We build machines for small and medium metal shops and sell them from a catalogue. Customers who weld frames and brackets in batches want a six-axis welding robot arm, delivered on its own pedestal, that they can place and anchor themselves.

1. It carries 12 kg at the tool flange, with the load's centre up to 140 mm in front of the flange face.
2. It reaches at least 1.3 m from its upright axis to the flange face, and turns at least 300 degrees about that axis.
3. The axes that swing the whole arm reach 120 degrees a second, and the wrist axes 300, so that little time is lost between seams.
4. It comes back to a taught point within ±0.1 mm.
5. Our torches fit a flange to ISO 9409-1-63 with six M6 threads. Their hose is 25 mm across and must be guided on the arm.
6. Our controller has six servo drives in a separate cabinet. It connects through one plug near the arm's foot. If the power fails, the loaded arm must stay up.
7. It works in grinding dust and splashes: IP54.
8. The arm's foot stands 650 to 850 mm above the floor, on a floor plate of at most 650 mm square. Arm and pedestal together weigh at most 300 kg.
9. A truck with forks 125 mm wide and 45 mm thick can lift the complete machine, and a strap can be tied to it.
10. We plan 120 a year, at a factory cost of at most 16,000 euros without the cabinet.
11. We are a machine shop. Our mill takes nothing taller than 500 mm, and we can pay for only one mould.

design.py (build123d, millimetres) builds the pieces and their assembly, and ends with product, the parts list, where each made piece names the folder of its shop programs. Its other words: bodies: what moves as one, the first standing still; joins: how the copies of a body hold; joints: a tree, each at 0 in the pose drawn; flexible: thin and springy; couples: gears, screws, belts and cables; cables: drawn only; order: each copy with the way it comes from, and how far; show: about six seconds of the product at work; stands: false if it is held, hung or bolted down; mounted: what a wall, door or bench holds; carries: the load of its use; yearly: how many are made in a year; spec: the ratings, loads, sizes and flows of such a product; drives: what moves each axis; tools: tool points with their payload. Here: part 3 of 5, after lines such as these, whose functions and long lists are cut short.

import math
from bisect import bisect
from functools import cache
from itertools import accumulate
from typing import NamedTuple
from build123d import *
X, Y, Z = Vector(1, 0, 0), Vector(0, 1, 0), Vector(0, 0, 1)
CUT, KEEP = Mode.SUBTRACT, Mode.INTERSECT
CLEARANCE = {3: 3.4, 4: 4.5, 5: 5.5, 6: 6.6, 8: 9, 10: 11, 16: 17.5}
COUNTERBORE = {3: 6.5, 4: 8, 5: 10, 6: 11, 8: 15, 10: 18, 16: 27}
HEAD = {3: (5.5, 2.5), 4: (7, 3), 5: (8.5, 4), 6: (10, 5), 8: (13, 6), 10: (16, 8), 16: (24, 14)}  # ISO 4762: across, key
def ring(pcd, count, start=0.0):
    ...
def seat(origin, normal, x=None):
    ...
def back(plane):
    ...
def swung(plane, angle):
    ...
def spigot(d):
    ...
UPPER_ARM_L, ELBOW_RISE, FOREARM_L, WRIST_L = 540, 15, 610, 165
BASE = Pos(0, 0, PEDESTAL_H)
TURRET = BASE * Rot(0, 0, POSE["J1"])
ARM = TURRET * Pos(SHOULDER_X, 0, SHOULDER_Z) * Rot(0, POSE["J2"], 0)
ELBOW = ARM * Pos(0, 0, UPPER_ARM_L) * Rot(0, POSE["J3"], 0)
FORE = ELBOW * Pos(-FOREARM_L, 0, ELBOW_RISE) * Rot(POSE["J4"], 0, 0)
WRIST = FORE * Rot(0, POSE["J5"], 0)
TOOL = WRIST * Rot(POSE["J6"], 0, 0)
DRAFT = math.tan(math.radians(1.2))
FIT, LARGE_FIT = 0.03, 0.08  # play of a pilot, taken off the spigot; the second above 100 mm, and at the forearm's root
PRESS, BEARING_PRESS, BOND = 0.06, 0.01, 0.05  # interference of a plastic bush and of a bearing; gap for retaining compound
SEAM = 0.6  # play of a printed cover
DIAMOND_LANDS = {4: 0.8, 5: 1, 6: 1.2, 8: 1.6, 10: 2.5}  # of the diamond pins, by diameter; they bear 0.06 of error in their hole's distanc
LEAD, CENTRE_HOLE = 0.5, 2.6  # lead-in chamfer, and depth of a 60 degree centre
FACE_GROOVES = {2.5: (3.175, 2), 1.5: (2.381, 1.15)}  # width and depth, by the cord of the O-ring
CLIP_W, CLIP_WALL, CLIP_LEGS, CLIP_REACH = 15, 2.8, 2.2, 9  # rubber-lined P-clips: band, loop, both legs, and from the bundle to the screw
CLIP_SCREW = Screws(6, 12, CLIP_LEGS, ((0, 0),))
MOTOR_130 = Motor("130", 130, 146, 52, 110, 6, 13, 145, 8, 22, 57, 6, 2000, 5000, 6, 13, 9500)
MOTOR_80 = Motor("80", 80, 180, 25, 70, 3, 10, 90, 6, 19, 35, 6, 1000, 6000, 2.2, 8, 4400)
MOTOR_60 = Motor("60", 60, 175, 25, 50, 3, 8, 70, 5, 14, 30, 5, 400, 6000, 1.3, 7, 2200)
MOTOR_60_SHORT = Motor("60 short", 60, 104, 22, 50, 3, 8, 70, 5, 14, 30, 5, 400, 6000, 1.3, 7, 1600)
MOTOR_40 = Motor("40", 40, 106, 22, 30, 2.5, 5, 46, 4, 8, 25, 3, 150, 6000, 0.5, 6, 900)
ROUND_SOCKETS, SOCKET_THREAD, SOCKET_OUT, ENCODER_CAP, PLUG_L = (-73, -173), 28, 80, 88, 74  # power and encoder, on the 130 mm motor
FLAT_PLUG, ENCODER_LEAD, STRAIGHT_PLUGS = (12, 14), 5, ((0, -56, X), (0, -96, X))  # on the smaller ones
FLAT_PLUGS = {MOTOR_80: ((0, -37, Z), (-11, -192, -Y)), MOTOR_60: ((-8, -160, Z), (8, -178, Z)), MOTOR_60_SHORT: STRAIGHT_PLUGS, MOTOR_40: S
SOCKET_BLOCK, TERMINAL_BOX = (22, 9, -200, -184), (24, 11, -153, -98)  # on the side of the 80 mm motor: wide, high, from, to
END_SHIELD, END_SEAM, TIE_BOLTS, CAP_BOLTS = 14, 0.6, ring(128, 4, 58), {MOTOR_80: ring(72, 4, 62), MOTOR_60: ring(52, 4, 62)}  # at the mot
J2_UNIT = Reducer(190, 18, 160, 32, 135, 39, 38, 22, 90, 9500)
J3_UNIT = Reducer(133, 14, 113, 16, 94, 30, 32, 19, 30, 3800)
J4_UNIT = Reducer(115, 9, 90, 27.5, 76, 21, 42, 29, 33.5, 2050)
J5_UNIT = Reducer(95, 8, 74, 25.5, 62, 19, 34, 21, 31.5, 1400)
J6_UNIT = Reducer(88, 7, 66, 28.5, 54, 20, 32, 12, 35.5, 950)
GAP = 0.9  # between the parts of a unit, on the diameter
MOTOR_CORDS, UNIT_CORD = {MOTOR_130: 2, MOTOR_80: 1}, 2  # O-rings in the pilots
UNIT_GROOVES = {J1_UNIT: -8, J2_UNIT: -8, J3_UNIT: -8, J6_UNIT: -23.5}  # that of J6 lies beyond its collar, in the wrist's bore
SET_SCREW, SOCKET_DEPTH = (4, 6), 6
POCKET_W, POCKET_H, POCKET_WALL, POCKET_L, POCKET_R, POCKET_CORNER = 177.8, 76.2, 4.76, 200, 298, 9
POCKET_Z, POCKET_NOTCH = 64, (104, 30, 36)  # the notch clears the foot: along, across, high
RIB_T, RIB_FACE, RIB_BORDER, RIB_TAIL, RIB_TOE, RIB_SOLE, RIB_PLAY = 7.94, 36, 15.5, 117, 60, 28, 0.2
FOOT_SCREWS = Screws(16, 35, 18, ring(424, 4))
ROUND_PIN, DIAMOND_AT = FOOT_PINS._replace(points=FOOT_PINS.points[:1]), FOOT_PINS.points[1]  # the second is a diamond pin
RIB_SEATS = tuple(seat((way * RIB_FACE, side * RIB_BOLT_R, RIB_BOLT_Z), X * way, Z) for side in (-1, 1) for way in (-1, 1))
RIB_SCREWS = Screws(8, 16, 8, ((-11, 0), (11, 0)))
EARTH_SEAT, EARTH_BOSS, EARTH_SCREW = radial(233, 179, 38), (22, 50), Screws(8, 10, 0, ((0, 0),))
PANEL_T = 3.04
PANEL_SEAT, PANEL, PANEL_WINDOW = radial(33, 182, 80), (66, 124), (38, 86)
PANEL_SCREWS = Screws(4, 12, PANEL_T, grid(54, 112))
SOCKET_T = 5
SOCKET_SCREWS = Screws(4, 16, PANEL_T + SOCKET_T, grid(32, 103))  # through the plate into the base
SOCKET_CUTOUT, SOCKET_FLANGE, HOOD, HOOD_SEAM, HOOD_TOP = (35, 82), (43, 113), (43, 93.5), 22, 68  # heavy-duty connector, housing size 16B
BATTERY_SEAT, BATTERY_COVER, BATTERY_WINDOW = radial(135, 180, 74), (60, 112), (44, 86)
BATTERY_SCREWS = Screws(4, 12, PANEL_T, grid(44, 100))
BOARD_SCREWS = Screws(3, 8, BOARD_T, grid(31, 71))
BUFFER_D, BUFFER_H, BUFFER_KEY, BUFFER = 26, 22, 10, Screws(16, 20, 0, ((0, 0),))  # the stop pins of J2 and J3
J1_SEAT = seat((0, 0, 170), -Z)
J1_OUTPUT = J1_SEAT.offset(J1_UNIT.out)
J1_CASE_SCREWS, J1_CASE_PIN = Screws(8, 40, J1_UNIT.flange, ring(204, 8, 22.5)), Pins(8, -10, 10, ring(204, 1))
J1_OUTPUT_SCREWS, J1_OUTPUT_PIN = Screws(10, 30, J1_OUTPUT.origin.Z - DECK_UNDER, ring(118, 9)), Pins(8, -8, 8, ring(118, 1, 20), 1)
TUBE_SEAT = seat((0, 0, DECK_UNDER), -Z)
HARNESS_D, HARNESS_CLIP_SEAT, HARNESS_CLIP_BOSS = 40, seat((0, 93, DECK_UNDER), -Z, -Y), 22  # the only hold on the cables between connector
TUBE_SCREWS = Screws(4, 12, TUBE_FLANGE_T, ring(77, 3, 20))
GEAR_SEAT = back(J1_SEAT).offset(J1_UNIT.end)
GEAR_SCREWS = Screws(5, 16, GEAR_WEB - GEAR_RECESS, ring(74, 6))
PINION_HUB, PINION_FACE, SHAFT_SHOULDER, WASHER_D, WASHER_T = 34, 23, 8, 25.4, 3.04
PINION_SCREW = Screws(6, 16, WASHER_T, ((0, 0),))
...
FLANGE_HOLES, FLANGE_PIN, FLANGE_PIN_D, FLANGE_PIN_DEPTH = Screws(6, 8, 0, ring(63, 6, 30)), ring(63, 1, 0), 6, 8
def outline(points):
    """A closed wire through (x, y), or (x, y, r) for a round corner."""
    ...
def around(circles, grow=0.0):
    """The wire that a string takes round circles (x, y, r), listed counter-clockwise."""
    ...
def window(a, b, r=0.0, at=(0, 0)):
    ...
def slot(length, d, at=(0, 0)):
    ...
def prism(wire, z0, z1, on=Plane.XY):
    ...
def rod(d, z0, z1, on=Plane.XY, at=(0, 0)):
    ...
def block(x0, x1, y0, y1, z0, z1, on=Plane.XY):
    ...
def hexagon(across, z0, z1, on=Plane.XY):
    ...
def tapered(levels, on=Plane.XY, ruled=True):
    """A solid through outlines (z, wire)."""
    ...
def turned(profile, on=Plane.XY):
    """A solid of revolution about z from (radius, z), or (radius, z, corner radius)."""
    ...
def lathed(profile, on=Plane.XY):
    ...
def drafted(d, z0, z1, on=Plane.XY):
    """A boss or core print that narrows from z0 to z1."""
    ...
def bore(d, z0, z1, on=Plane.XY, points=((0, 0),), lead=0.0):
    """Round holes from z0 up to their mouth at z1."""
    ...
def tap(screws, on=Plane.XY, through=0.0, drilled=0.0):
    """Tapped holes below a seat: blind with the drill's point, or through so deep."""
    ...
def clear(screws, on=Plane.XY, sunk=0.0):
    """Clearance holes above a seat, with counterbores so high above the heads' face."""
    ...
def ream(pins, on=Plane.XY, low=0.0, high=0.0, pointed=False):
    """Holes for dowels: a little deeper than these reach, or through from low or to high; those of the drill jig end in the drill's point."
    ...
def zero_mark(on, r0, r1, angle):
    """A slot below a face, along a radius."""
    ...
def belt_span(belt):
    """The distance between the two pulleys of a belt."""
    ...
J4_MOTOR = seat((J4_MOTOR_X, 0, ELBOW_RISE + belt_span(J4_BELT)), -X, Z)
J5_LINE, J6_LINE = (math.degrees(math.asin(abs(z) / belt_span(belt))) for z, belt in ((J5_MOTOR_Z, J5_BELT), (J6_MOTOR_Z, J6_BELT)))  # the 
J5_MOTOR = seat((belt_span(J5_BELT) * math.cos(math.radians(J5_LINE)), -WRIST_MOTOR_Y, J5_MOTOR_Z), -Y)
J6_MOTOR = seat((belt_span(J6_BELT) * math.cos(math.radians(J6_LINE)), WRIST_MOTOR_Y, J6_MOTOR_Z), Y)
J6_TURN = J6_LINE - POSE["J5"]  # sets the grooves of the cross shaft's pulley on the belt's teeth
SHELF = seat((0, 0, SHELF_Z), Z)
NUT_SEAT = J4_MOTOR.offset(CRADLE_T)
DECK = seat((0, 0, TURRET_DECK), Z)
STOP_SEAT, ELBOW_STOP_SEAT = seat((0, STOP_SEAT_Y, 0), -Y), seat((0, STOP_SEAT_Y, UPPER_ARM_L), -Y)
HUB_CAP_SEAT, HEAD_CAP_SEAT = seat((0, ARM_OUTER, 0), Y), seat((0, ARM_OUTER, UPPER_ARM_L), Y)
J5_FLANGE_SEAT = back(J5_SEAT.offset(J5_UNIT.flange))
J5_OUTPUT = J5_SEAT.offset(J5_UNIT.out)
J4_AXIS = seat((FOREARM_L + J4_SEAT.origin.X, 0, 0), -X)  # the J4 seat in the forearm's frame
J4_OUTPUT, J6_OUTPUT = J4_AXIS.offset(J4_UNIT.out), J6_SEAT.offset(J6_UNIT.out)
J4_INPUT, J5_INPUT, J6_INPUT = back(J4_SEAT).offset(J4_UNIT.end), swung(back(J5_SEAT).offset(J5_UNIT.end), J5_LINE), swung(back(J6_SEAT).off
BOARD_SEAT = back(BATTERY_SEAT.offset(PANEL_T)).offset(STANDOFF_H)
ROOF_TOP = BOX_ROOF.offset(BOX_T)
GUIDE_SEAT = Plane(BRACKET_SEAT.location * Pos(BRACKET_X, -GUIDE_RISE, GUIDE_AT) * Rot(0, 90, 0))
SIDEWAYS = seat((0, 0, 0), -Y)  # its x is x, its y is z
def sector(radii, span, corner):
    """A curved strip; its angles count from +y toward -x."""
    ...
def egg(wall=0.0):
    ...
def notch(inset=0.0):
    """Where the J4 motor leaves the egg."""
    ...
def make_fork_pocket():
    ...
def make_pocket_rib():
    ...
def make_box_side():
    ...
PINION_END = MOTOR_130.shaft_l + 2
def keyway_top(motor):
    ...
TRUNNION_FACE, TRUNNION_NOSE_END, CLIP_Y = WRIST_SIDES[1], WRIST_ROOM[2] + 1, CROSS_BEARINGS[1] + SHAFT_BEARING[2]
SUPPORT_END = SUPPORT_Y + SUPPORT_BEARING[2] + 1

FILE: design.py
TRUNNION = ((CROSS_LIP, TRUNNION_NOSE_Y, LEAD), (TRUNNION_NOSE, TRUNNION_NOSE_Y, LEAD), (TRUNNION_NOSE, TRUNNION_NOSE_END), (TRUNNION_SPIGOT - FIT, TRUNNION_NOSE_END, 1), (TRUNNION_SPIGOT - FIT, TRUNNION_FACE),
            (TRUNNION_LIP, TRUNNION_FACE, LEAD), (TRUNNION_LIP, SUPPORT_Y), (SUPPORT_BEARING[0] + BEARING_PRESS, SUPPORT_Y), (SUPPORT_BEARING[0] + BEARING_PRESS, SUPPORT_END, LEAD), (TRUNNION_NOSE, SUPPORT_END),
            (TRUNNION_NOSE, TRUNNION_END, LEAD), (SHAFT_BEARING[1], TRUNNION_END, LEAD), (SHAFT_BEARING[1], CROSS_BEARINGS[0]), (CROSS_LIP, CROSS_BEARINGS[0]))


def make_trunnion():
    with BuildPart() as trunnion:  # carries the wrist's far side, and the cross shaft in its bore
        add(lathed(TRUNNION))
        bore(BORE_GROOVE, CLIP_Y, CLIP_Y + CLIP_SLOT)
        add(rod(TRUNNION_SPIGOT + 1, *TRUNNION_GROOVE) - rod(TRUNNION_SPIGOT - 1.6 * TRUNNION_CORD, *TRUNNION_GROOVE), mode=CUT)
        clear(TRUNNION_SCREWS, Plane.XY.offset(TRUNNION_FACE), sunk=10)
    return trunnion.part


JOURNAL, SLIP_SEAT = SHAFT_BEARING[0] + BEARING_PRESS, SHAFT_BEARING[0] - FIT
CROSS_SHAFT = ((0, SHAFT_TIP), (SLIP_SEAT, SHAFT_TIP, LEAD), (SLIP_SEAT, CROSS_BEARINGS[0] - 1), (JOURNAL, CROSS_BEARINGS[0]), (JOURNAL, CROSS_BEARINGS[0] + SHAFT_BEARING[2]),
               (CROSS_COLLAR, CROSS_BEARINGS[0] + SHAFT_BEARING[2]), (CROSS_COLLAR, CROSS_BEARINGS[1]), (JOURNAL, CROSS_BEARINGS[1]), (JOURNAL, TRUNNION_END), (SLIP_SEAT, TRUNNION_END + 1), (SLIP_SEAT, CROSS_END, LEAD), (0, CROSS_END))
PULLEY_Y = WRIST_MOTOR_Y + MOTOR_PLATE_T + 0.5
BEVEL_SCREW_AT, PULLEY_SCREW_AT = BEVEL_BACK - 4, PULLEY_Y + PULLEY_HUB_L / 2
BEVEL_KEY_AT, PULLEY_KEY_AT, SHIM_END = BEVEL_SCREW_AT - 2, PULLEY_SCREW_AT + 2, BEVEL_BACK + SHIM[2]
KEY_SEAT = seat((KEY_FLOOR, 0, 0), X, Z)
GEAR_SPACER = ((SHAFT_BEARING[0] + 0.1, SHIM_END, 0.2), (13.5, SHIM_END, 0.2), (13.5, CROSS_BEARINGS[0], 0.2), (SHAFT_BEARING[0] + 0.1, CROSS_BEARINGS[0], 0.2))


def keyway(z):
    return slot(KEY_L - KEY_W, KEY_W, (z, 0))


def make_gear_spacer():
    with BuildPart() as spacer:  # the mitre gear's shoulder on the cross shaft
        add(lathed(GEAR_SPACER))
    return spacer.part


def make_cross_shaft():
    with BuildPart() as shaft:
        add(lathed(CROSS_SHAFT))
        add([prism(keyway(z), 0, KEY_W, KEY_SEAT) for z in (BEVEL_KEY_AT, PULLEY_KEY_AT)], mode=CUT)
    return shaft.part


J6_END, J6_CLIP = -J6_INPUT.origin.X, -J6_BEARING_X - J6_BEARING[2]
J6_SHAFT = ((0, SHAFT_TIP), (SLIP_SEAT, SHAFT_TIP, LEAD), (SLIP_SEAT, SHIM_END), (J6_BEARING[0] - 3, SHIM_END, LEAD), (J6_BEARING[0] - 3, J6_CLIP - 4), (J6_BEARING[0] + BEARING_PRESS, J6_CLIP - 4, LEAD),
            (J6_BEARING[0] + BEARING_PRESS, -J6_BEARING_X), (J6_SHOULDER, -J6_BEARING_X), (J6_SHOULDER, J6_END - J6_FLANGE_T), (J6_UNIT.shaft, J6_END - J6_FLANGE_T, 0.3), (J6_UNIT.shaft, J6_END, 0.3),
            (J6_UNIT.bore - FIT, J6_END), (J6_UNIT.bore - FIT, J6_END + 3, LEAD), (0, J6_END + 3))


def make_j6_shaft():
    with BuildPart() as shaft:
        add(lathed(J6_SHAFT))
        add(turned([(0, SHAFT_TIP), (CENTRE_HOLE * math.tan(math.pi / 6), SHAFT_TIP), (0, SHAFT_TIP + CENTRE_HOLE)]), mode=CUT)
        add(rod(20, J6_CLIP - CLIP_SLOT, J6_CLIP) - rod(SHAFT_GROOVE, 0, J6_END), mode=CUT)
        add(prism(keyway(BEVEL_KEY_AT), 0, KEY_W, KEY_SEAT), mode=CUT)
        clear(J6_INPUT_SCREWS, back(Plane.XY.offset(J6_END)))
    return shaft.part


J6_COLLAR = ((J6_UNIT.body, 0, LEAD), (J6_COLLAR_D, 0, LEAD), (J6_COLLAR_D, J6_COLLAR_L, 2), (J6_UNIT.body, J6_COLLAR_L, LEAD))


def make_j6_collar():
    with BuildPart() as collar:
        add(lathed(J6_COLLAR))
        clear(J6_CASE_SCREWS)
        ream(J6_CASE_PIN)
        zero_mark(Plane.XY.offset(J6_COLLAR_L), *COLLAR_MARK)
    return collar.part


FLANGE_FACE = WRIST_L + J6_OUTPUT.origin.X
FLANGE_BACK = seat((0, 0, FLANGE_FACE - FLANGE_T), -Z, -X)
TOOL_FLANGE = ((FLANGE_BORE, 0, LEAD), (J6_UNIT.output, 0), (J6_UNIT.output, -PILOT_DEPTH, LEAD), (FLANGE_NECK, -PILOT_DEPTH, LEAD), (FLANGE_NECK, FLANGE_FACE - FLANGE_T), (FLANGE_D, FLANGE_FACE - FLANGE_T, 1),
               (FLANGE_D, FLANGE_FACE, 1), (FLANGE_RECESS, FLANGE_FACE, LEAD), (FLANGE_RECESS, FLANGE_FACE - FLANGE_RECESS_H), (FLANGE_BORE, FLANGE_FACE - FLANGE_RECESS_H, LEAD))


def make_tool_flange():
    face = Plane.XY.offset(FLANGE_FACE)
    with BuildPart() as flange:
        add(lathed(TOOL_FLANGE))
        clear(J6_OUTPUT_SCREWS, sunk=FLANGE_FACE)
        tap(FLANGE_HOLES, face)
        bore(FLANGE_PIN_D, -FLANGE_PIN_DEPTH, 0, face, FLANGE_PIN)
        ream(J6_OUTPUT_PIN)
        zero_mark(FLANGE_BACK, *FLANGE_MARK)
    return flange.part


HOSE_GUIDE = ((GUIDE_BORE, 0, 1), (GUIDE_D, 0, LEAD), (GUIDE_D, -GUIDE_L, 2), (GUIDE_BORE, -GUIDE_L, 3))


def make_hose_guide():
    with BuildPart() as guide:
        add(lathed(HOSE_GUIDE))
        tap(GUIDE_SCREWS)
    return guide.part


# ---- Milled pieces


def pulley_od(teeth):
    return teeth * BELT_PITCH / math.pi - 2 * BELT_CORD


def pulley_groove(teeth):
    """An HTD groove with a round bottom, on x."""
    floor = pulley_od(teeth) / 2 - GROOVE_DEPTH + GROOVE_W / 2
    return slot(4, GROOVE_W, (floor + 2, 0))


def pulley_grooves(teeth, z0, z1):
    groove = prism(pulley_groove(teeth), z0, z1)
    return [groove.rotate(Axis.Z, 360 * k / teeth) for k in range(teeth)]


def input_pulley_profile(teeth, unit, screws):
    od, bore_d, top = pulley_od(teeth), unit.bore, screws.grip
    rim = round(od + 5)
    return ((bore_d, 0, 0.3), (unit.shaft, 0), (unit.shaft, -PILOT_DEPTH, 0.3), (rim, -PILOT_DEPTH, 0.3), (rim, PULLEY_DISC, 0.3), (od, PULLEY_DISC), (od, top), (bore_d, top, LEAD))


def input_pulley(teeth, unit, screws):
    """The pulley on a strain wave reducer's input; the belt slides on over its open end"""
    with BuildPart() as pulley:
        add(lathed(input_pulley_profile(teeth, unit, screws)))
        add(pulley_grooves(teeth, PULLEY_DISC, screws.grip), mode=CUT)
        clear(screws)
    return pulley.part


def make_j4_pulley():
    return input_pulley(J4_BELT[1], J4_UNIT, J4_INPUT_SCREWS)


def make_j5_pulley():
    return input_pulley(J5_BELT[1], J5_UNIT, J5_INPUT_SCREWS)


def make_shoulder_stop():
    with BuildPart() as stop:
        extrude(Face(sector(STOP_R, STOP_SPAN, 6)), STOP_T, Z)
        clear(STOP_SCREWS, sunk=STOP_T)
        bore(STOP_PIN_HOLE, 0, STOP_T, points=STOP_PINS.points)
    return stop.part


def make_elbow_stop():
    with BuildPart() as stop:
        extrude(Face(sector(ELBOW_STOP_R, ELBOW_STOP_SPAN, 6)), ELBOW_STOP_T, Z)
        clear(ELBOW_STOP_SCREWS, sunk=ELBOW_STOP_T)
    return stop.part


def cradle_outline():
    """What is left of the upright, seen from the motor's shaft."""
    high, low, half = CRADLE_TOP - J4_MOTOR.origin.Z, CRADLE_SHOULDER - J4_MOTOR.origin.Z, CRADLE_W / 2
    side = [(low - 2, half + 2), (low + 11, CRADLE_CROWN / 2, 8), (high, CRADLE_CROWN / 2, 6)]
    return outline([*side, *((x, -y, *r) for x, y, *r in side[::-1]), (-60, -half - 2), (-60, half + 2)])


def cradle_slots():
    """The motor's pilot and its screws slide in these."""
    return [slot(BELT_SLACK, MOTOR_60.pilot), *(slot(BELT_SLACK, CLEARANCE[MOTOR_60_SCREWS.size], at) for at in MOTOR_60_SCREWS.points)]


def make_j4_cradle():
    x, z = J4_MOTOR_X - CRADLE_T, SHELF_Z
    angle = [(x, z), (CRADLE_END, z), (CRADLE_END, z + CRADLE_T), (J4_MOTOR_X, z + CRADLE_T), (J4_MOTOR_X, z + CRADLE_H), (x, z + CRADLE_H)]
    with BuildPart() as cradle:  # a length of angle that carries the J4 motor
        add(prism(outline(angle), -CRADLE_W / 2, CRADLE_W / 2, SIDEWAYS))
        add(prism(cradle_outline(), -CRADLE_L, CRADLE_T, J4_MOTOR), mode=KEEP)
        add([prism(wire, 0, CRADLE_T, J4_MOTOR) for wire in cradle_slots()], mode=CUT)
        clear(CRADLE_SCREWS, SHELF, sunk=CRADLE_T)
        tap(NOTCH_SCREWS, NOTCH_SEAT)
        tap(JACK_SCREW, back(SHELF), through=CRADLE_T)
        tap(BREAK_SCREWS, BREAK_SEAT, through=CRADLE_T)
    return cradle.part

# ---- Covers. They, the caps, the base's plates and the base itself go on with liquid gasket, which isn't drawn


def cover_body(wall=0.0):
    nose, *tail = CHEEK
    level = lambda inset, rear: around([nose, *((x - rear + inset, y, r) for x, y, r in tail)], -inset - wall)
    return tapered([(h - wall, level(inset, rear)) for h, inset, rear in COVER], ruled=False)


def cover_room():
    """The hollow of a wrist cover, less its screws' posts"""
    return cover_body(COVER_WALL).cut(*(drafted(COVER_POST, COVER[-1][0], -5, Plane(p)) for p in COVER_SCREWS.points))


def make_wrist_cover():
    top, floor = COVER[-1][0] + 1, COVER_SCREWS.grip
    with BuildPart() as cover:
        add(cover_body())
        add(cover_room(), mode=CUT)
        add([drafted(COUNTERBORE[COVER_SCREWS.size] + 2 * (top - floor) * DRAFT, top, floor, Plane(p)) for p in COVER_SCREWS.points], mode=CUT)
        clear(COVER_SCREWS)
    return cover.part


def make_hatch():
    with BuildPart() as hatch:
        add(egg(-HATCH_PROUD) & prism(window(HATCH[0] - SEAM, HATCH[1] - SEAM, 8), 0, 40, HATCH_SEAT))
        add(egg(COVER_WALL) & prism(window(*HATCH_WINDOW, 8, (HATCH_WINDOW_X, 0)), -1, 40, HATCH_SEAT), mode=CUT)
        add(block(HATCH[0] / 2 - 14, HATCH[0] / 2, -CRADLE_CROWN / 2, CRADLE_CROWN / 2, 0, 4, HATCH_SEAT), mode=CUT)  # clears the cradle and its nut plate
        clear(HATCH_SCREWS, HATCH_SEAT, sunk=30)
    return hatch.part


def pan_body(wall=0.0):
    *rest, nose = PAN[4:] + PAN[:4]
    deep = around([*rest, (nose[0] - PAN_RAKE, 0, nose[2])], -PAN_LEAN - wall)
    return tapered([(-wall, around([*rest, nose], -wall)), (PAN_DEPTH - wall, deep)], BELLY) - block(-250, 100, -100, 100, PAN_BOTTOM - 30, PAN_BOTTOM + wall)


def make_belly_pan():
    post, (x, _, r) = COUNTERBORE[PAN_SCREWS.size] + 2 * PAN_WALL, PAN[0]
    lip = block(x - r, x - r + PAN_LIP, -r, r, -5, PAN_WALL, BELLY)
    with BuildPart() as pan:
        add(pan_body())
        add(pan_body(PAN_WALL).cut(lip, *(rod(post, -5, 40, BELLY, p) for p in PAN_SCREWS.points + PAN_REAR_SCREW.points)), mode=CUT)
        add([rod(COUNTERBORE[PAN_SCREWS.size] + 1, 0, PAN_SCREWS.grip, BELLY, p) for p in PAN_SCREWS.points])
        clear(PAN_SCREWS, BELLY)
        clear(PAN_REAR_SCREW, BELLY, sunk=PAN_DEPTH)
    return pan.part


def make_notch_liner():
    room, floor, side = notch(SEAM / 2 + NOTCH_LINING), CRADLE_T + SEAM, NOTCH_W / 2 - SEAM / 2 - NOTCH_LINING
    duct = lambda wall: block(NOTCH_X - 1, DUCT_END + wall, MOTOR_60.frame / 2, side + wall, *(J4_MOTOR.origin.Z + way * (DUCT_H / 2 + wall) for way in (-1, 1)))
    with BuildPart() as liner:  # shuts the egg round the J4 motor, and slides on last
        add(egg(1) & prism(notch(SEAM / 2), 0, 120, SHELF))
        add(prism(room, floor + NOTCH_LINING, 120, SHELF), mode=CUT)
        add(block(CRADLE_END + NOTCH_SCREWS.grip, 140, -side, side, PAN_WALL, 40, SHELF), mode=CUT)
        add(block(NOTCH_X, CRADLE_END, -NOTCH_W, NOTCH_W, 0, floor, SHELF), mode=CUT)
        add(duct(NOTCH_LINING) & prism(notch(SEAM / 2), 0, 120, SHELF))
        add(duct(0), mode=CUT)
        for rise in (-BELT_SLACK / 2, BELT_SLACK / 2):
            add(prism(motor_section(MOTOR_60, SEAM).moved(Pos(rise, 0)), -MOTOR_60.body - MOTOR_60.encoder, 0, J4_MOTOR), mode=CUT)
        bore(CLEARANCE[NOTCH_SCREWS.size], 0, NOTCH_SCREWS.grip, NOTCH_SEAT, NOTCH_SCREWS.points)
    return liner.part


GASKET_SEAT = seat((NOTCH_X + SEAM / 2 + GASKET_SQUEEZE - GASKET_T, 0, J4_MOTOR.origin.Z), X)


def gasket_outline():
    """It is open where the leads enter the liner's duct."""
    side, low = MOTOR_60.frame / 2 + GASKET_W, -MOTOR_60.frame / 2 - GASKET_WEB
    rim = outline([(-side, low, 2), (side, low, 2), (side, side, GASKET_CORNER), (-side, side, GASKET_CORNER)])
    return (Face(rim) - Face(motor_section(MOTOR_60)) - Face(window(side, DUCT_H, 0, (side, 0)))).face().outer_wire()


def make_notch_gasket():
    with BuildPart() as gasket:  # shuts the play that the liner leaves for tightening the belt
        add(prism(gasket_outline(), 0, GASKET_T))
    return gasket.part


def make_motor_collar():
    outer = COLLAR_D - SEAM
    with BuildPart() as collar:  # its seam round the motor is filled from outside, grooves and all
        add(egg(1) & rod(outer, 0, 60, COLLAR_SEAT))
        bore(outer - 2 * COLLAR_LINING, COLLAR_WALL, 60, COLLAR_SEAT)
        add(prism(motor_section(MOTOR_80, SEAM), -1, COLLAR_WALL + 1, COLLAR_SEAT), mode=CUT)
        wide, high, _, _ = TERMINAL_BOX
        add(block(-MOTOR_80.frame / 2 - high - SEAM, 0, -wide / 2 - SEAM, wide / 2 + SEAM, -1, COLLAR_WALL + 1, COLLAR_SEAT), mode=CUT)
        bore(ENCODER_LEAD + SEAM, 0, COLLAR_WALL, COLLAR_SEAT, (COLLAR_LEAD_AT,), lead=LEAD)
        clear(COLLAR_SCREWS, COLLAR_SEAT)
    return collar.part


# ---- Bought pieces


@cache
def make_screw(size, length):
    across, key = HEAD[size]
    with BuildPart() as screw:  # ISO 4762
        add(lathed([(0, -length), (size, -length, 0.12 * size), (size, 0), (across, 0), (across, size, 0.1 * size), (0, size)]))
        add(hexagon(key, 0.45 * size, size), mode=CUT)
    return screw.part


def make_set_screw(size, length):
    with BuildPart() as screw:  # ISO 4026
        add(lathed([(0, -length), (size, -length, 0.11 * size), (size, 0), (0, 0)]))
        add(hexagon(size / 2, -0.39 * length, 0), mode=CUT)
    return screw.part


def make_dowel(d, length):
    with BuildPart() as dowel:  # ISO 2338
        add(lathed([(0, 0), (d, 0, 0.1 * d), (d, length, 0.1 * d), (0, length)]))
    return dowel.part


def make_key():
    with BuildPart() as key:
        add(prism(keyway(0), 0, KEY_W))
    return key.part


def make_taper_plug(d, pitch, length, key):
    with BuildPart() as plug:  # its thread tapers by 1 in 16, so that it wedges tight
        add(lathed([(0, -length), (d, -length, 0.6 * pitch), (d, 0), (0, 0)]))
        add(hexagon(key, -length / 2, 0), mode=CUT)
    return plug.part


def make_diamond_pin(pins):
    d, flank, half = pins.d, 0.3 * pins.d, DIAMOND_LANDS[pins.d] / 2
    with BuildPart() as pin:  # its head is relieved along x, the line to the pilot or to the round dowel
        add(lathed([(0, 0), (d - FIT, 0), (d - FIT, pins.head, 0.1 * d), (0, pins.head)]))
        add(prism(outline([(flank, 0), (half, d / 2), (-half, d / 2), (-flank, 0), (-half, -d / 2), (half, -d / 2)]), 0, pins.head), mode=KEEP)
        add(lathed([(0, -pins.shank), (d - FIT, -pins.shank, 0.1 * d), (d - FIT, 0), (0, 0)]))
    return pin.part


def make_wrist_pad():
    with BuildPart() as pad:
        add(lathed([(0, -PAD_STUD.length), (PAD_STUD.size, -PAD_STUD.length, 0.4), (PAD_STUD.size, 0), (PAD_D, 0), (PAD_D, PAD_H, 1), (0, PAD_H)]))
    return pad.part


def clip_centre(d):
    """Where the bundle lies in a P-clip whose screw stands on the origin."""
    return -d / 2 - CLIP_REACH, 0, d / 2 + CLIP_WALL


def make_clip(d):
    x, _, z = clip_centre(d)
    with BuildPart() as clip:  # band and lining in one
        add([rod(2 * z, -CLIP_W / 2, CLIP_W / 2, SIDEWAYS, (x, z)), block(x, 0, -CLIP_W / 2, CLIP_W / 2, 0, CLIP_LEGS), rod(CLIP_W, 0, CLIP_LEGS)])
        bore(d, -CLIP_W, CLIP_W, SIDEWAYS, ((x, z),))
        clear(CLIP_SCREW)
    return clip.part


def make_sleeve(bore_d, od, length):
    """A bearing's ring, a standoff or a sealing ring."""
    with BuildPart() as sleeve:
        add(rod(od, 0, length))
        bore(bore_d, 0, length)
    return sleeve.part


def make_o_ring(bore_d, cord):
    with BuildPart() as o_ring:
        Torus((bore_d + cord) / 2, cord / 2)
    return o_ring.part


def make_shaft_seal(d, od, w, shaft):
    with BuildPart() as seal:
        add(lathed([(d + 4, 0), (od, 0, 0.7), (od, w, 0.7), (od - 4, w), (od - 4, 2.2), (d + 5, 2.2), (d + 5.5, w - 0.5), (d + 3.5, w - 0.5), (shaft, w - 2.2), (d + 3.3, 2.2)]))
    return seal.part


def make_circlip(inner, outer, gap):
    with BuildPart() as clip:
        with BuildSketch():
            Circle(outer / 2)
            Circle(inner / 2, mode=CUT)
            Rectangle(gap, outer, align=(Align.CENTER, Align.MAX), mode=CUT)
        extrude(amount=1)
    return clip.part


def make_buffer():
    with BuildPart() as buffer:
        add(lathed([(0, -BUFFER.length), (BUFFER.size, -BUFFER.length, 0.6), (BUFFER.size, 0), (BUFFER_D, 0), (BUFFER_D, BUFFER_H, 1.5), (0, BUFFER_H)]))
        add(hexagon(BUFFER_KEY, BUFFER_H - 6, BUFFER_H), mode=CUT)
    return buffer.part


def make_gland():
    with BuildPart() as gland:
        add(lathed([(13.6, -9), (GLAND_D, -9, 0.7), (GLAND_D, 0), (22, 0), (22, GLAND_H, 3), (13.6, GLAND_H)]))
        add([hexagon(25, 0, 6.5) - rod(14, 0, 7), hexagon(25, 9, 19) - rod(14, 9, 19)])
    return gland.part


def make_locknut(d):
    with BuildPart() as nut:
        add(hexagon(d + 6, 0, 6))
        bore(d, 0, 6)
    return nut.part


def make_conduit_elbow():
    bend = 26
    with BuildPart() as elbow:
        with BuildLine(Plane.XZ) as path:
            FilletPolyline((0, 0), (0, FITTING_RISE), (FITTING_REACH, FITTING_RISE), radius=bend)
        with BuildSketch():
            Circle(18)
            Circle(13, mode=CUT)
        sweep(path=path.line)
        add([hexagon(38, 0, 8) - rod(26, 0, 8), lathed([(26, -10), (FITTING_D, -10, 0.7), (FITTING_D, 0), (26, 0)])])
        add(lathed([(30, 0), (40, 0, 1), (40, 16, 1), (30, 16)], seat((FITTING_REACH - 16, 0, FITTING_RISE), X)))
    return elbow.part


def make_conduit_fitting():
    with BuildPart() as fitting:
        add(lathed([(0, -10), (FITTING_D, -10, 0.7), (FITTING_D, 0), (36, 0), (36, 10), (40, 10, 1), (40, FITTING_H, 1), (30, FITTING_H), (30, 4), (0, 4)]))
        add(hexagon(38, 0, 8) - rod(34, 0, 8))
        for d, place in zip(ARM_LEADS, LEAD_HOLES):
            bore(d + 0.2, -10, 4, points=(place,))
    return fitting.part


def break_ports(way):
    """The leads' places in the back of the wrist's socket (-1) or plug (1)."""
    return [seat((x, way * BREAK[1], BREAK[2] / 2 + z), Y * way) for x, z in BREAK_HOLES]


def make_break_half(way):
    with BuildPart() as half:
        add(block(-BREAK[0] / 2, BREAK[0] / 2, *sorted((0, way * BREAK[1])), 0, BREAK[2]))
        add(block(2 - BREAK[0] / 2, BREAK[0] / 2 - 2, -8, 0, 2, BREAK[2] - 2), mode=Mode.ADD if way > 0 else CUT)
        for on in break_ports(way):
            bore(MOTOR_60_SHORT.lead + 0.4, -SOCKET_DEPTH, 0, on)
        if way < 0:
            add(prism(window(*BREAK_LUGS, 2, (0, -BREAK[1] / 2)), 0, BREAK_SCREWS.grip) - block(-BREAK[0] / 2, BREAK[0] / 2, -BREAK[1], 0, 0, BREAK[2]))
            clear(BREAK_SCREWS)
    return half.part


def make_connector_housing():
    with BuildPart() as housing:  # in one with its power and signal modules
        add([prism(window(*SOCKET_FLANGE, 4), 0, SOCKET_T), prism(window(*HOOD, 5), 0, HOOD_SEAM), prism(window(SOCKET_CUTOUT[0] - 1, SOCKET_CUTOUT[1] - 1, 2), -10, 0)])
        add([block(*sorted((way * HOOD[0] / 2, way * (HOOD[0] / 2 + 1.5))), -14, 14, 10, HOOD_SEAM + 4) for way in (-1, 1)])  # locking levers
        clear(SOCKET_SCREWS)
    return housing.part


def make_connector_hood():
    with BuildPart() as hood:
        add(tapered([(HOOD_SEAM, window(*HOOD, 5)), (HOOD_TOP, window(HOOD[0] - 1, HOOD[1] - 8, 8))]))
        add([hexagon(40, HOOD_TOP, HOOD_TOP + 6, swung(Plane.XY, 30)), lathed([(0, HOOD_TOP), (39, HOOD_TOP), (39, HOOD_TOP + 12, 1), (0, HOOD_TOP + 12)])])  # the gland and its nut
        with Locations(*((0, way * y) for way in (-1, 1) for y in (18, 24, 30))):
            add(block(-HOOD[0] / 2 - 0.6, HOOD[0] / 2 + 0.6, -1, 1, HOOD_SEAM + 6, HOOD_TOP - 6))  # ribs to grip it by
        add(prism(window(HOOD[0] - 7, HOOD[1] - 14, 5), HOOD_SEAM, HOOD_TOP - 4), mode=CUT)
        bore(35, HOOD_SEAM, HOOD_TOP + 12)
    return hood.part


def motor_section(motor, grow=0.0):
    """A square, less the corners where the flange's screws go."""
    half, inner = motor.frame / 2 + grow, motor.pcd / math.sqrt(8) - HEAD[motor.screw][0] / 2 - 1 + grow
    quarter = ((half, inner, motor.frame / 40), (inner, inner, motor.frame / 16), (inner, half, motor.frame / 40))
    return outline([(x * c - y * s, x * s + y * c, r) for c, s in ((1, 0), (0, 1), (-1, 0), (0, -1)) for x, y, r in quarter])


def motor_inside(motor):
    """Diameters of the room and of the rotor; where the stator and the brake begin and end."""
    room, rear = round(0.76 * motor.frame), -motor.body + 6
    brake = rear + round(0.2 * motor.body)
    return room, round(0.5 * room), (brake + 5, -motor.flange - 3), (rear, brake)


def o_ring_groove(d, cord, z):
    """The groove in a pilot; it squeezes the ring by a fifth."""
    return rod(d + 1, z - 0.68 * cord, z + 0.68 * cord) - rod(d - 1.6 * cord, z - cord, z + cord)


def round_socket(z, foot):
    on = seat((0, 0, z), X)
    return [prism(window(34, 34, 3), foot - 12, SOCKET_OUT - 12, on), rod(SOCKET_THREAD, foot, SOCKET_OUT, on)]


def flat_plug(motor, k):
    """The diameter of a small motor's power (0) or encoder (1) lead, and where it leaves its straight or angled plug."""
    d, (y, z, way) = (motor.lead, ENCODER_LEAD)[k], FLAT_PLUGS[motor][k]
    return d, seat((motor.frame / 2 + (FLAT_PLUG[0] if way == X else 2 + d / 2), y, z), way)


def flat_sockets(motor, on_cap):
    """Those of the encoder's cap, or of the housing; each is drawn with its keyed plug in it"""
    for d, on in (flat_plug(motor, k) for k in (0, 1)):
        if (on.origin.Z < -motor.body) == on_cap:
            add(prism(window(d + 6, FLAT_PLUG[0], 1, (-1, 0)), -FLAT_PLUG[1], 0, on))
            bore(d + 0.4, -SOCKET_DEPTH, 0, on)


def side_block(motor, wide, high, z0, z1):
    return prism(window(wide, z1 - z0, 2, (0, (z0 + z1) / 2)), -2, high, seat((motor.frame / 2, 0, 0), X))


def bolt_heads(size, z, points):
    """Socket heads on a motor's rear end."""
    across, key = HEAD[size]
    with Locations(*points):
        add(lathed([(0, z - size), (across, z - size, 0.1 * size), (across, z), (0, z)]))
        add(hexagon(key, z - size, z - 0.45 * size), mode=CUT)


def make_motor_housing(motor):
    room, _, stator, brake = motor_inside(motor)
    frame, depth, large = motor.frame, motor.frame / 90, motor == MOTOR_130
    with BuildPart() as housing:
        add(prism(window(frame, frame), -motor.flange, 0) & rod(1.33 * frame, -motor.flange, 0))
        add(prism(motor_section(motor), -motor.body, -motor.flange))
        add(lathed([(0, 0), (spigot(motor.pilot), 0), (spigot(motor.pilot), motor.pilot_h, 0.3), (0, motor.pilot_h)]))
        with PolarLocations(0, 4):
            add(Compound([block(frame / 2 - depth, frame, (k - 0.25) * frame / 18, (k + 0.25) * frame / 18, brake[0] + frame / 8, stator[1] - frame / 16) for k in (-5, -4, -3, 3, 4, 5)]), mode=CUT)  # cooling ribs
        if large:
            add(round_socket(ROUND_SOCKETS[0], frame / 2))
            seam = (END_SHIELD - motor.body, END_SHIELD - motor.body + END_SEAM)
            add(rod(2 * frame, *seam) - prism(motor_section(motor, -END_SEAM), *seam), mode=CUT)
            bolt_heads(5, -motor.body, TIE_BOLTS)
        else:
            flat_sockets(motor, False)
        if motor == MOTOR_80:
            add(side_block(motor, *TERMINAL_BOX))
        if motor in MOTOR_CORDS:
            add(o_ring_groove(motor.pilot, MOTOR_CORDS[motor], motor.pilot_h / 2), mode=CUT)
        bore(room, brake[0], stator[1] + 2)
        bore(motor.shaft + 4, -motor.body, motor.pilot_h)
        bore(CLEARANCE[motor.screw], -motor.flange, 0, points=ring(motor.pcd, 4, 45))
    return housing.part


def make_motor_stator(motor):
    room, rotor, stator, _ = motor_inside(motor)
    with BuildPart() as winding:
        add(rod(room, *stator))
        bore(rotor + 1, *stator)
    return winding.part


def make_motor_brake(motor):
    room, _, _, brake = motor_inside(motor)
    with BuildPart() as coil:
        add(rod(room, *brake))
        bore(motor.shaft + 4, *brake)
    return coil.part


def make_motor_rotor(motor):
    _, rotor, stator, _ = motor_inside(motor)
    shoulder = SHAFT_SHOULDER if motor == MOTOR_130 else motor.pilot_h
    key = slot(motor.shaft_l - shoulder - motor.key - 4, motor.key - FIT, ((motor.shaft_l + shoulder) / 2, 0))
    with BuildPart() as shaft:
        add(lathed([(0, -motor.body - 8), (motor.shaft + 3.1, -motor.body - 8), (motor.shaft + 3.1, shoulder), (motor.shaft - FIT, shoulder), (motor.shaft - FIT, motor.shaft_l, LEAD), (0, motor.shaft_l)]))
        add(rod(rotor, stator[0] + 2, stator[1] - 2))
        add(prism(key, 0, keyway_top(motor) - 0.3, seat((0, 0, 0), X, Z)))
        if motor in MOTOR_CORDS:
            bore(DRAW_BOLT.size, motor.shaft_l - 16, motor.shaft_l)
    return shaft.part


def make_motor_encoder(motor):
    front, rear = -motor.body, -motor.body - motor.encoder
    with BuildPart() as cap:
        if motor == MOTOR_130:
            add(lathed([(0, rear), (ENCODER_CAP, rear, 3), (ENCODER_CAP, front - 8), (ENCODER_CAP + 10, front - 6), (ENCODER_CAP + 10, front), (0, front)]))
            with PolarLocations(ENCODER_CAP / 2, 24, 7.5):
                add(rod(5, rear, rear + 20), mode=CUT)
            add(round_socket(ROUND_SOCKETS[1], ENCODER_CAP / 2))
        else:
            add(tapered([(front, motor_section(motor)), (rear + 2, motor_section(motor, -0.5)), (rear, motor_section(motor, -2))]))
            if motor == MOTOR_80:
                add(side_block(motor, *SOCKET_BLOCK))
            flat_sockets(motor, True)
        if motor in CAP_BOLTS:
            bore(COUNTERBORE[3], rear, rear + 2, points=CAP_BOLTS[motor])
            bolt_heads(3, rear + 2, CAP_BOLTS[motor])
        add(prism(window(0.3 * motor.frame, 0.36 * motor.frame, 2), rear, rear + 0.5), mode=CUT)  # place of the rating plate
        bore(motor.shaft + 4, front - 9, front)
    return cap.part


def make_round_plug():
    with BuildPart() as plug:
        add(lathed([(SOCKET_THREAD, -10), (36, -10, 1), (36, 10, 1), (30, 10), (30, 34), (34, 34, 1), (34, 48, 1), (28, 48), (22, PLUG_L), (14, PLUG_L), (14, 0), (SOCKET_THREAD, 0)]))
    return plug.part


def reducer_bearing(unit):
    """Bore, outside and place of the output's bearing."""
    return unit.output + GAP, (unit.output + unit.body) / 2 + 1, 3, unit.out - 7


def inner_shaft(unit):
    return min(unit.shaft, unit.bore + (8 if unit.bore > 40 else 5)) if unit not in (J2_UNIT, J3_UNIT) else unit.shaft


def make_reducer_case(unit, screws, pin):
    body, (_, race, low, high) = spigot(unit.body), reducer_bearing(unit)
    with BuildPart() as case:
        add(lathed([(inner_shaft(unit) + GAP, -unit.depth), (body, -unit.depth, 0.8), (body, 0), (unit.od, 0), (unit.od, unit.flange, LEAD), (body, unit.flange), (body, unit.out - 4, 0.8),
                    (unit.output + GAP, unit.out - 4), (unit.output + GAP, high), (race, high), (race, low), (unit.output + GAP, low), (unit.output + GAP, 2), (inner_shaft(unit) + GAP, 2)]))
        bore(CLEARANCE[screws.size], 0, unit.flange, points=screws.points)
        bore(pin.d, 0, unit.flange, points=pin.points)
        if unit in UNIT_GROOVES:
            add(o_ring_groove(unit.body, UNIT_CORD, UNIT_GROOVES[unit]), mode=CUT)
    return case.part


def make_reducer_bearing(unit):
    inner, outer, low, high = reducer_bearing(unit)
    with BuildPart() as rollers:
        add(rod(outer, low, high))
        bore(inner, low, high)
    return rollers.part


def make_reducer_output(unit, screws, pin):
    with BuildPart() as output:
        add(lathed([(inner_shaft(unit) + GAP, 2.3), (spigot(unit.output), 2.3), (spigot(unit.output), unit.out, LEAD), (inner_shaft(unit) + GAP, unit.out)]))
        bore(screws.size, unit.out - screws.thread - 1, unit.out, points=screws.points)
        ream(pin, Plane.XY.offset(unit.out))
    return output.part


def make_flanged_input(unit, screws):
    """An input shaft whose end takes a gear, pulley or flange; hollow, but for J6."""
    step, top = -unit.depth - 0.4, unit.out - 1
    with BuildPart() as shaft:
        add(lathed([(0, -unit.end), (unit.shaft - FIT, -unit.end, 0.3), (unit.shaft - FIT, step), (inner_shaft(unit), step), (inner_shaft(unit), top), (0, top)]))
        bore(unit.bore, -unit.end, -unit.end + 4 if unit == J6_UNIT else top)
        bore(screws.size, -screws.thread, 0, back(Plane.XY).offset(unit.end), screws.points)
    return shaft.part


def make_keyed_input(unit, motor, reach):
    """An input gear that slips over its motor's shaft, which ends at reach."""
    with BuildPart() as shaft:
        add(lathed([(unit.bore, -unit.end, LEAD), (unit.shaft, -unit.end, LEAD), (unit.shaft, unit.out - 3, LEAD), (14, unit.out - 3), (14, reach + DRAW_BOLT.grip),
                    (CLEARANCE[6], reach + DRAW_BOLT.grip), (CLEARANCE[6], reach), (unit.bore, reach)]))
        add(block(0, keyway_top(motor), -motor.key / 2, motor.key / 2, -unit.end, reach), mode=CUT)
    return shaft.part


def make_motor_pulley(teeth, bore_d, key, roof, flanged=True):
    od, face = pulley_od(teeth), PULLEY_HUB_L + PULLEY_RIM
    top, hub, rim = face + PULLEY_FACE, pulley_hub(teeth), round(od + 5)
    rims = [(hub, PULLEY_HUB_L), (rim, PULLEY_HUB_L), (rim, face), (od, face), (od, top), (rim, top), (rim, top + PULLEY_RIM), (bore_d, top + PULLEY_RIM)]
    with BuildPart() as pulley:
        add(lathed([(bore_d, 0, LEAD), (hub, 0, LEAD), *(rims if flanged else [(hub, face), (od, face), (od, top), (bore_d, top)])]))
        add(pulley_grooves(teeth, face, top), mode=CUT)
        bore(SET_SCREW[0], 0, hub / 2, seat((0, 0, PULLEY_HUB_L / 2), X))
        add(block(0, roof, -key / 2, key / 2, 0, top + PULLEY_RIM), mode=CUT)
    return pulley.part


def pulley_hub(teeth):
    return round(pulley_od(teeth) - 8)


def make_belt(belt):
    """Round the driven pulley at the origin and the motor's on x."""
    teeth, big, small = belt
    span, r1, r2 = belt_span(belt), big * BELT_PITCH / math.tau, small * BELT_PITCH / math.tau
    lean = math.asin((r1 - r2) / span)
    first, run = r1 * (math.pi / 2 + lean), span * math.cos(lean)

    def point(s, h):
        if s > teeth * BELT_PITCH / 2 or s < 0:
            x, y = point(teeth * BELT_PITCH - s if s > 0 else -s, h)
            return x, -y
        angle, along = math.pi - min(s, first) / r1, min(max(s - first, 0), run)
        if s <= first + run:
            return (r1 + h) * math.cos(angle) + along * math.cos(lean), (r1 + h) * math.sin(angle) - along * math.sin(lean)
        angle -= (s - first - run) / r2
        return span + (r2 + h) * math.cos(angle), (r2 + h) * math.sin(angle)

    tooth = [(-u, depth) for u, depth in BELT_TOOTH[::-1]] + list(BELT_TOOTH)
    inside = outline([point(k * BELT_PITCH + u, 0.03 - BELT_CORD - depth) for k in range(teeth) for u, depth in tooth])
    with BuildPart() as loop:
        add(prism(around([(0, 0, r1), (span, 0, r2)], BELT_BACK), -BELT_W / 2, BELT_W / 2))
        add(prism(inside, -BELT_W, BELT_W), mode=CUT)
    return loop.part


def make_bevel_gear():
    """A mitre gear with its cone's apex at the origin."""
    cone = BEVEL_MODULE * BEVEL_TEETH / math.sqrt(2)
    shrink, step = 1 - BEVEL_FACE / cone, math.tau / BEVEL_TEETH
    level = lambda h: ((cone + h * BEVEL_MODULE) / math.sqrt(2), (cone - h * BEVEL_MODULE) / math.sqrt(2))  # radius and z, h modules over the pitch cone
    flank = ((-1.25, 0.29), (-0.5, 0.28), (0, 0.235), (0.5, 0.175), (1, 0.1))  # height, half the thickness in pitches
    corners = [(level(h), step * (k + 0.25 + way * half)) for k in range(BEVEL_TEETH) for way in (-1, 1) for h, half in flank[::-way]]
    rim = lambda f: Wire.make_polygon([(f * r / z * math.cos(a), f * r / z * math.sin(a), f) for (r, z), a in corners])
    (tip_r, tip_z), (root_r, root_z) = level(1), level(-2)
    blank = [(SHAFT_BEARING[0] / 2, root_z * shrink), (root_r * shrink, root_z * shrink), ((tip_r + 0.1) * shrink, (tip_z - 0.1) * shrink), (tip_r + 0.1, tip_z - 0.1), (root_r, root_z), (SHAFT_BEARING[0] / 2, root_z)]
    with BuildPart() as gear:
        add(Solid.make_loft([rim(8), rim(20)], True) & turned(blank))
        add(lathed([(SHAFT_BEARING[0], root_z - 1), (BEVEL_HUB, root_z - 1), (BEVEL_HUB, BEVEL_BACK, LEAD), (SHAFT_BEARING[0], BEVEL_BACK)]))
        bore(SET_SCREW[0], 0, BEVEL_HUB / 2, seat((0, 0, BEVEL_SCREW_AT), X))
        add(block(0, KEY_ROOF, -KEY_W / 2, KEY_W / 2, 0, BEVEL_BACK), mode=CUT)
    return gear.part


# ---- Where the pieces lie


def at(frame, on, z=0.0, turn=0.0):
    return frame * on.offset(z).location * Rot(0, 0, turn)


def spread(place, points):
    return [place * Pos(*p) for p in points]


def belt_turn(belt):
    """Sets the grooves of a motor's pulley on the belt's teeth."""
    return 180 / belt[2] * (belt[0] % 2)


def set_screw_at(place, tip, z):
    return place * seat((tip + SET_SCREW[1], 0, z), X).location


POCKETS = [BASE * Rot(0, 0, turn) * Pos(0, -POCKET_R, POCKET_Z) for turn in (0, 180)]
RIBS = [pocket * seat((x, 0, 0), X).location for pocket in POCKETS for x in (RIB_PLAY / 2 - RIB_FACE, RIB_FACE - RIB_PLAY / 2 - RIB_T)]
MOTORS = {"J1": at(TURRET, J1_MOTOR), "J2": at(TURRET, J2_MOTOR), "J3": at(ELBOW, J3_MOTOR), "J4": at(ELBOW, J4_MOTOR, turn=90), "J5": at(FORE, J5_MOTOR), "J6": at(FORE, J6_MOTOR)}
ROTORS = MOTORS | {"J4": at(ELBOW, J4_MOTOR, turn=belt_turn(J4_BELT)), "J5": at(FORE, J5_MOTOR, turn=J5_LINE + belt_turn(J5_BELT)), "J6": at(FORE, J6_MOTOR, turn=J6_LINE + belt_turn(J6_BELT))}
CASES = {"J1": at(TURRET, J1_SEAT), "J2": at(TURRET, J2_SEAT), "J3": at(ELBOW, J3_SEAT), "J4": at(ELBOW, J4_SEAT), "J5": at(FORE, J5_SEAT), "J6": at(WRIST, J6_SEAT)}
OUTPUTS = {"J1": at(BASE, J1_SEAT), "J2": at(ARM, J2_OUTPUT, -J2_UNIT.out), "J3": at(ARM, J3_OUTPUT, -J3_UNIT.out), "J4": at(FORE, J4_AXIS), "J5": at(WRIST, J5_SEAT), "J6": at(TOOL, J6_SEAT)}
J2_KEYED, J3_KEYED = J2_SEAT.origin.Y - J2_MOTOR.origin.Y, J3_SEAT.origin.Y - J3_MOTOR.origin.Y

J4_PULLEY_AT, WRIST_PULLEY_AT, BELT_AT = CRADLE_T + 1.5, PULLEY_Y - WRIST_MOTOR_Y, PULLEY_HUB_L + PULLEY_RIM + PULLEY_FACE / 2
PULLEYS = {joint: ROTORS[joint] * Pos(0, 0, z) for joint, z in (("J4", J4_PULLEY_AT), ("J5", WRIST_PULLEY_AT), ("J6", WRIST_PULLEY_AT))}
CROSS, AXIAL = WRIST * seat((0, 0, 0), Y).location, WRIST * swung(seat((0, 0, 0), -X), -J6_TURN).location
SPINDLE = CROSS * Rot(0, 0, J6_TURN)  # the cross shaft
ROOT_FACE = J4_OUTPUT.offset(J4_HUB_T)
ROUND_PLUGS = [MOTORS[joint] * seat((SOCKET_OUT, 0, z), X).location for joint in ("J1", "J2") for z in ROUND_SOCKETS]
BOX_GLANDS, BOX_FITTING = spread(at(TURRET, ROOF_TOP), GLANDS), at(TURRET, ROOF_TOP) * Pos(*FITTING_AT)
SIDE_FITTING, HOOD_PLACE = at(ELBOW, SIDE_SEAT) * Pos(*SIDE_FITTING_AT), at(BASE, PANEL_SEAT, PANEL_T)
UNDER_ROOF = Pos(0, 0, -BOX_T - 6)
CONDUIT_CLIP, HARNESS_CLIP = at(TURRET, CONDUIT_CLIP_SEAT, turn=90), at(BASE, HARNESS_CLIP_SEAT)
BUFFERS = [*(at(TURRET, on) for on in J2_BUFFER_SEATS), *(at(ELBOW, on) for on in J3_BUFFER_SEATS)]
WEB_FACES = [at(ARM, face) for on, web in WEBS for face in (back(on), on.offset(web))]
KEYS = [place * KEY_SEAT.location * Pos(z, 0) for place, z in ((SPINDLE, PULLEY_KEY_AT), (SPINDLE, BEVEL_KEY_AT), (AXIAL, BEVEL_KEY_AT))]
JACK = at(ELBOW, back(J4_MOTOR.offset(-MOTOR_60.flange / 2))) * seat((-MOTOR_60.frame / 2 - JACK_SCREW.length, 0, 0), -X).location

# All screws go in with medium threadlocker, but for the earth screw and the plugs on copper rings; the taper plugs go in with thread sealant. The screws of the reducers are class 12.9.
FASTENINGS = {  # body, frame, screws, seats
    "Foot screw": ("base", BASE, FOOT_SCREWS, Plane.XY),
    "Rib screw": ("base", BASE, RIB_SCREWS, *RIB_SEATS),
    "Earth screw": ("base", BASE, EARTH_SCREW, EARTH_SEAT),
    "Harness clip screw": ("base", BASE, CLIP_SCREW, HARNESS_CLIP_SEAT),
    "Panel screw": ("base", BASE, PANEL_SCREWS, PANEL_SEAT),
    "Socket screw": ("base", BASE, SOCKET_SCREWS, PANEL_SEAT),
    "Battery cover screw": ("base", BASE, BATTERY_SCREWS, BATTERY_SEAT),
    "Board screw": ("base", BASE, BOARD_SCREWS, BOARD_SEAT),
    "Tube screw": ("base", BASE, TUBE_SCREWS, TUBE_SEAT),
    "J1 output screw": ("base", BASE, J1_OUTPUT_SCREWS, J1_OUTPUT),
    "J1 case screw": ("turret", TURRET, J1_CASE_SCREWS, J1_SEAT),
    "J2 case screw": ("turret", TURRET, J2_CASE_SCREWS, J2_SEAT),
    "Servo 130 screw": ("turret", TURRET, MOTOR_130_SCREWS, back(J1_MOTOR), back(J2_MOTOR)),
    "Box screw": ("turret", TURRET, BOX_SCREWS, DECK),
    "Conduit clip screw": ("turret", TURRET, CLIP_SCREW, CONDUIT_CLIP_SEAT),
    "Grease plug": ("turret", TURRET, GREASE_PLUG, J1_PLUG_SEAT, J2_PLUG_SEAT),
    "Outlet plug": ("turret", TURRET, OUTLET_PLUG, *OUTLET_SEATS),
    "Gear screw": ("J1 input", TURRET, GEAR_SCREWS, GEAR_SEAT),
    "Pinion screw": ("J1 rotor", TURRET, PINION_SCREW, J1_MOTOR.offset(PINION_END)),
    "J2 draw bolt": ("J2 rotor", TURRET, DRAW_BOLT, J2_MOTOR.offset(MOTOR_130.shaft_l)),
    "J2 output screw": ("upper arm", ARM, J2_OUTPUT_SCREWS, J2_OUTPUT),
    "J3 output screw": ("upper arm", ARM, J3_OUTPUT_SCREWS, J3_OUTPUT),
    "J2 inlet plug": ("upper arm", ARM, INLET_PLUG, J2_INLET_SEAT),
    "J3 inlet plug": ("upper arm", ARM, INLET_PLUG, J3_INLET_SEAT),
    "Hub cap screw": ("upper arm", ARM, HUB_CAP_SCREWS, HUB_CAP_SEAT),
    "Head cap screw": ("upper arm", ARM, HEAD_CAP_SCREWS, HEAD_CAP_SEAT),
    "Shoulder stop screw": ("upper arm", ARM, STOP_SCREWS, STOP_SEAT),
    "Elbow stop screw": ("upper arm", ARM, ELBOW_STOP_SCREWS, ELBOW_STOP_SEAT),
    "J3 case screw": ("elbow", ELBOW, J3_CASE_SCREWS, J3_ADAPTER_SEAT),
    "J3 outlet plug": ("elbow", ELBOW, OUTLET_PLUG, J3_OUTLET_SEAT),
    "J4 case screw": ("elbow", ELBOW, J4_CASE_SCREWS, J4_SEAT),
    "Servo 80 screw": ("elbow", ELBOW, MOTOR_80_SCREWS, back(J3_MOTOR)),
    "Servo 60 screw": ("elbow", ELBOW, MOTOR_60_SCREWS, back(NUT_SEAT)),
    "Cradle screw": ("elbow", ELBOW, CRADLE_SCREWS, SHELF),
    "Wrist socket screw": ("elbow", ELBOW, BREAK_SCREWS, BREAK_SEAT),
    "Notch screw": ("elbow", ELBOW, NOTCH_SCREWS, NOTCH_SEAT),
    "Collar screw": ("elbow", ELBOW, COLLAR_SCREWS, COLLAR_SEAT),
    "Pan screw": ("elbow", ELBOW, PAN_SCREWS, BELLY),
    "Pan rear screw": ("elbow", ELBOW, PAN_REAR_SCREW, BELLY),
    "Hatch screw": ("elbow", ELBOW, HATCH_SCREWS, HATCH_SEAT),
    "Mount screw": ("elbow", ELBOW, MOUNT_SCREWS, MOUNT_SEAT),
    "Bracket screw": ("elbow", ELBOW, BRACKET_SCREWS, BRACKET_SEAT),
    "Guide screw": ("elbow", ELBOW, GUIDE_SCREWS, GUIDE_SEAT),
    "J3 draw bolt": ("J3 rotor", ELBOW, DRAW_BOLT, J3_MOTOR.offset(MOTOR_80.shaft_l)),
    "J4 pulley screw": ("J4 input", ELBOW, J4_INPUT_SCREWS, J4_INPUT),
    "J4 output screw": ("forearm", FORE, J4_OUTPUT_SCREWS, J4_OUTPUT),
    "Root screw": ("forearm", FORE, ROOT_SCREWS, ROOT_FACE),
    "Forearm screw": ("forearm", FORE, ROOT_INNER_SCREWS, ROOT_SEAT),
    "Rail screw": ("forearm", FORE, RAIL_SCREWS, *RAIL_SEATS),
    "Blanking screw": ("forearm", FORE, BLANK_SCREW, *BLANK_SEATS),
    "Cheek screw": ("forearm", FORE, CHEEK_SCREW, *CHEEK_SCREW_SEATS),
    "Plug hatch screw": ("forearm", FORE, PLUG_HATCH_SCREWS, PLUG_HATCH_SEAT),
    "Cover screw": ("forearm", FORE, COVER_SCREWS, *CHEEK_SEATS),
    "J5 case screw": ("forearm", FORE, J5_CASE_SCREWS, J5_FLANGE_SEAT),
    "J5 motor screw": ("forearm", FORE, J5_MOTOR_SCREWS, back(J5_MOTOR)),
    "J5 motor plate screw": ("forearm", FORE, J5_PLATE_SCREWS, J5_MOTOR),
    "Servo 40 screw": ("forearm", FORE, MOTOR_40_SCREWS, back(J6_MOTOR)),
    "Motor plate screw": ("forearm", FORE, J6_PLATE_SCREWS, J6_MOTOR),
    "J5 pulley screw": ("J5 input", FORE, J5_INPUT_SCREWS, J5_INPUT),
    "J5 output screw": ("wrist", WRIST, J5_OUTPUT_SCREWS, J5_OUTPUT),
    "Trunnion screw": ("wrist", WRIST, TRUNNION_SCREWS, TRUNNION_SEAT),
    "J6 case screw": ("wrist", WRIST, J6_CASE_SCREWS, NECK_SEAT),
    "J6 shaft screw": ("J6 input", WRIST, J6_INPUT_SCREWS, J6_INPUT),
    "Flange screw": ("flange", TOOL, J6_OUTPUT_SCREWS, J6_OUTPUT),
}
# Where a pilot centres a joint, its dowel only clocks it: a diamond pin. It slips in with retaining compound, and is turned
# until its lands stand square to the radius; so no press bears on a reducer. That of the J5 output sits in the reducer, as it would not pass the fork in the wrist.
DIAMOND_PINS = {  # body, frame, pins, seat, what they are bonded into
    "J1 output dowel": ("base", BASE, J1_OUTPUT_PIN, J1_OUTPUT, "Base"),
    "J1 case dowel": ("turret", TURRET, J1_CASE_PIN, J1_SEAT, "Turret"),
    "J2 case dowel": ("turret", TURRET, J2_CASE_PIN, J2_SEAT, "Turret"),
    "J2 output dowel": ("upper arm", ARM, J2_OUTPUT_PIN, J2_OUTPUT, "Upper arm"),
    "J3 output dowel": ("upper arm", ARM, J3_OUTPUT_PIN, J3_OUTPUT, "Upper arm"),
    "J3 case dowel": ("elbow", ELBOW, J3_CASE_PIN, J3_ADAPTER_SEAT, "Elbow housing"),
    "J4 case dowel": ("elbow", ELBOW, J4_CASE_PIN, J4_SEAT, "Elbow housing"),
    "J4 output dowel": ("forearm", FORE, J4_OUTPUT_PIN, J4_OUTPUT, "J4 hub"),
    "Root dowel": ("forearm", FORE, ROOT_PIN, ROOT_FACE, "J4 hub"),
    "Forearm dowel": ("forearm", FORE, ROOT_INNER_PIN, ROOT_SEAT, "Forearm"),
    "J5 case dowel": ("forearm", FORE, J5_CASE_PIN, J5_FLANGE_SEAT, "Forearm"),
    "J5 output dowel": ("wrist", WRIST, J5_OUTPUT_PIN, J5_OUTPUT, "J5 reducer output"),
    "J6 case dowel": ("wrist", WRIST, J6_CASE_PIN, NECK_SEAT, "Wrist body"),
    "Flange dowel": ("flange", TOOL, J6_OUTPUT_PIN, J6_OUTPUT, "Tool flange"),
}
ROUND_DOWELS = {"Foot dowel": ("base", BASE, ROUND_PIN, Plane.XY, "Pedestal top"), "Dowel": ("upper arm", ARM, STOP_PINS, STOP_SEAT, "Upper arm")}  # pressed in
DOWELS = ROUND_DOWELS | DIAMOND_PINS
SET_SCREWS = [set_screw_at(PULLEYS[joint], keyway_top(motor) - 0.3, PULLEY_HUB_L / 2) for joint, motor in (("J4", MOTOR_60), ("J5", MOTOR_60_SHORT), ("J6", MOTOR_40))]
SET_SCREWS += [set_screw_at(place, KEY_FLOOR + KEY_W, z) for place, z in ((SPINDLE, PULLEY_SCREW_AT), (SPINDLE, BEVEL_SCREW_AT), (AXIAL, BEVEL_SCREW_AT))]


def fastened(name):
    _, frame, screws, *seats = FASTENINGS[name]
    return [place * make_screw(screws.size, screws.length) for on in seats for place in spread(at(frame, on, screws.grip), screws.points)]


def pinned(name):
    _, frame, pins, on, _ = DOWELS[name]
    if name in DIAMOND_PINS:
        return [at(frame, on) * seat((*p, 0), -pins.side * Z, Vector(p)).location * make_diamond_pin(pins) for p in pins.points]
    dowel = make_dowel(pins.d, pins.high - pins.low)
    return [place * dowel for place in spread(at(frame, on, pins.low), pins.points)]


def in_face(o_ring):
    """Where an O-ring lies in the groove below a face."""
    return Pos(0, 0, o_ring[1] / 2 - FACE_GROOVES[o_ring[1]][1])


def o_ring_size(d, cord):
    return math.floor(d - 1.6 * cord), cord


def o_ring_in(d, cord):
    """The ring as it lies stretched in its groove."""
    return make_o_ring(d - 1.6 * cord, cord)


def on_pilot(unit):
    """Where the O-ring of a reducer lies."""
    return Pos(0, 0, UNIT_GROOVES[unit])


if __name__ == "__main__":
    pocket, rib, box_side, wrist_cover = make_fork_pocket(), make_pocket_rib(), make_box_side(), make_wrist_cover()
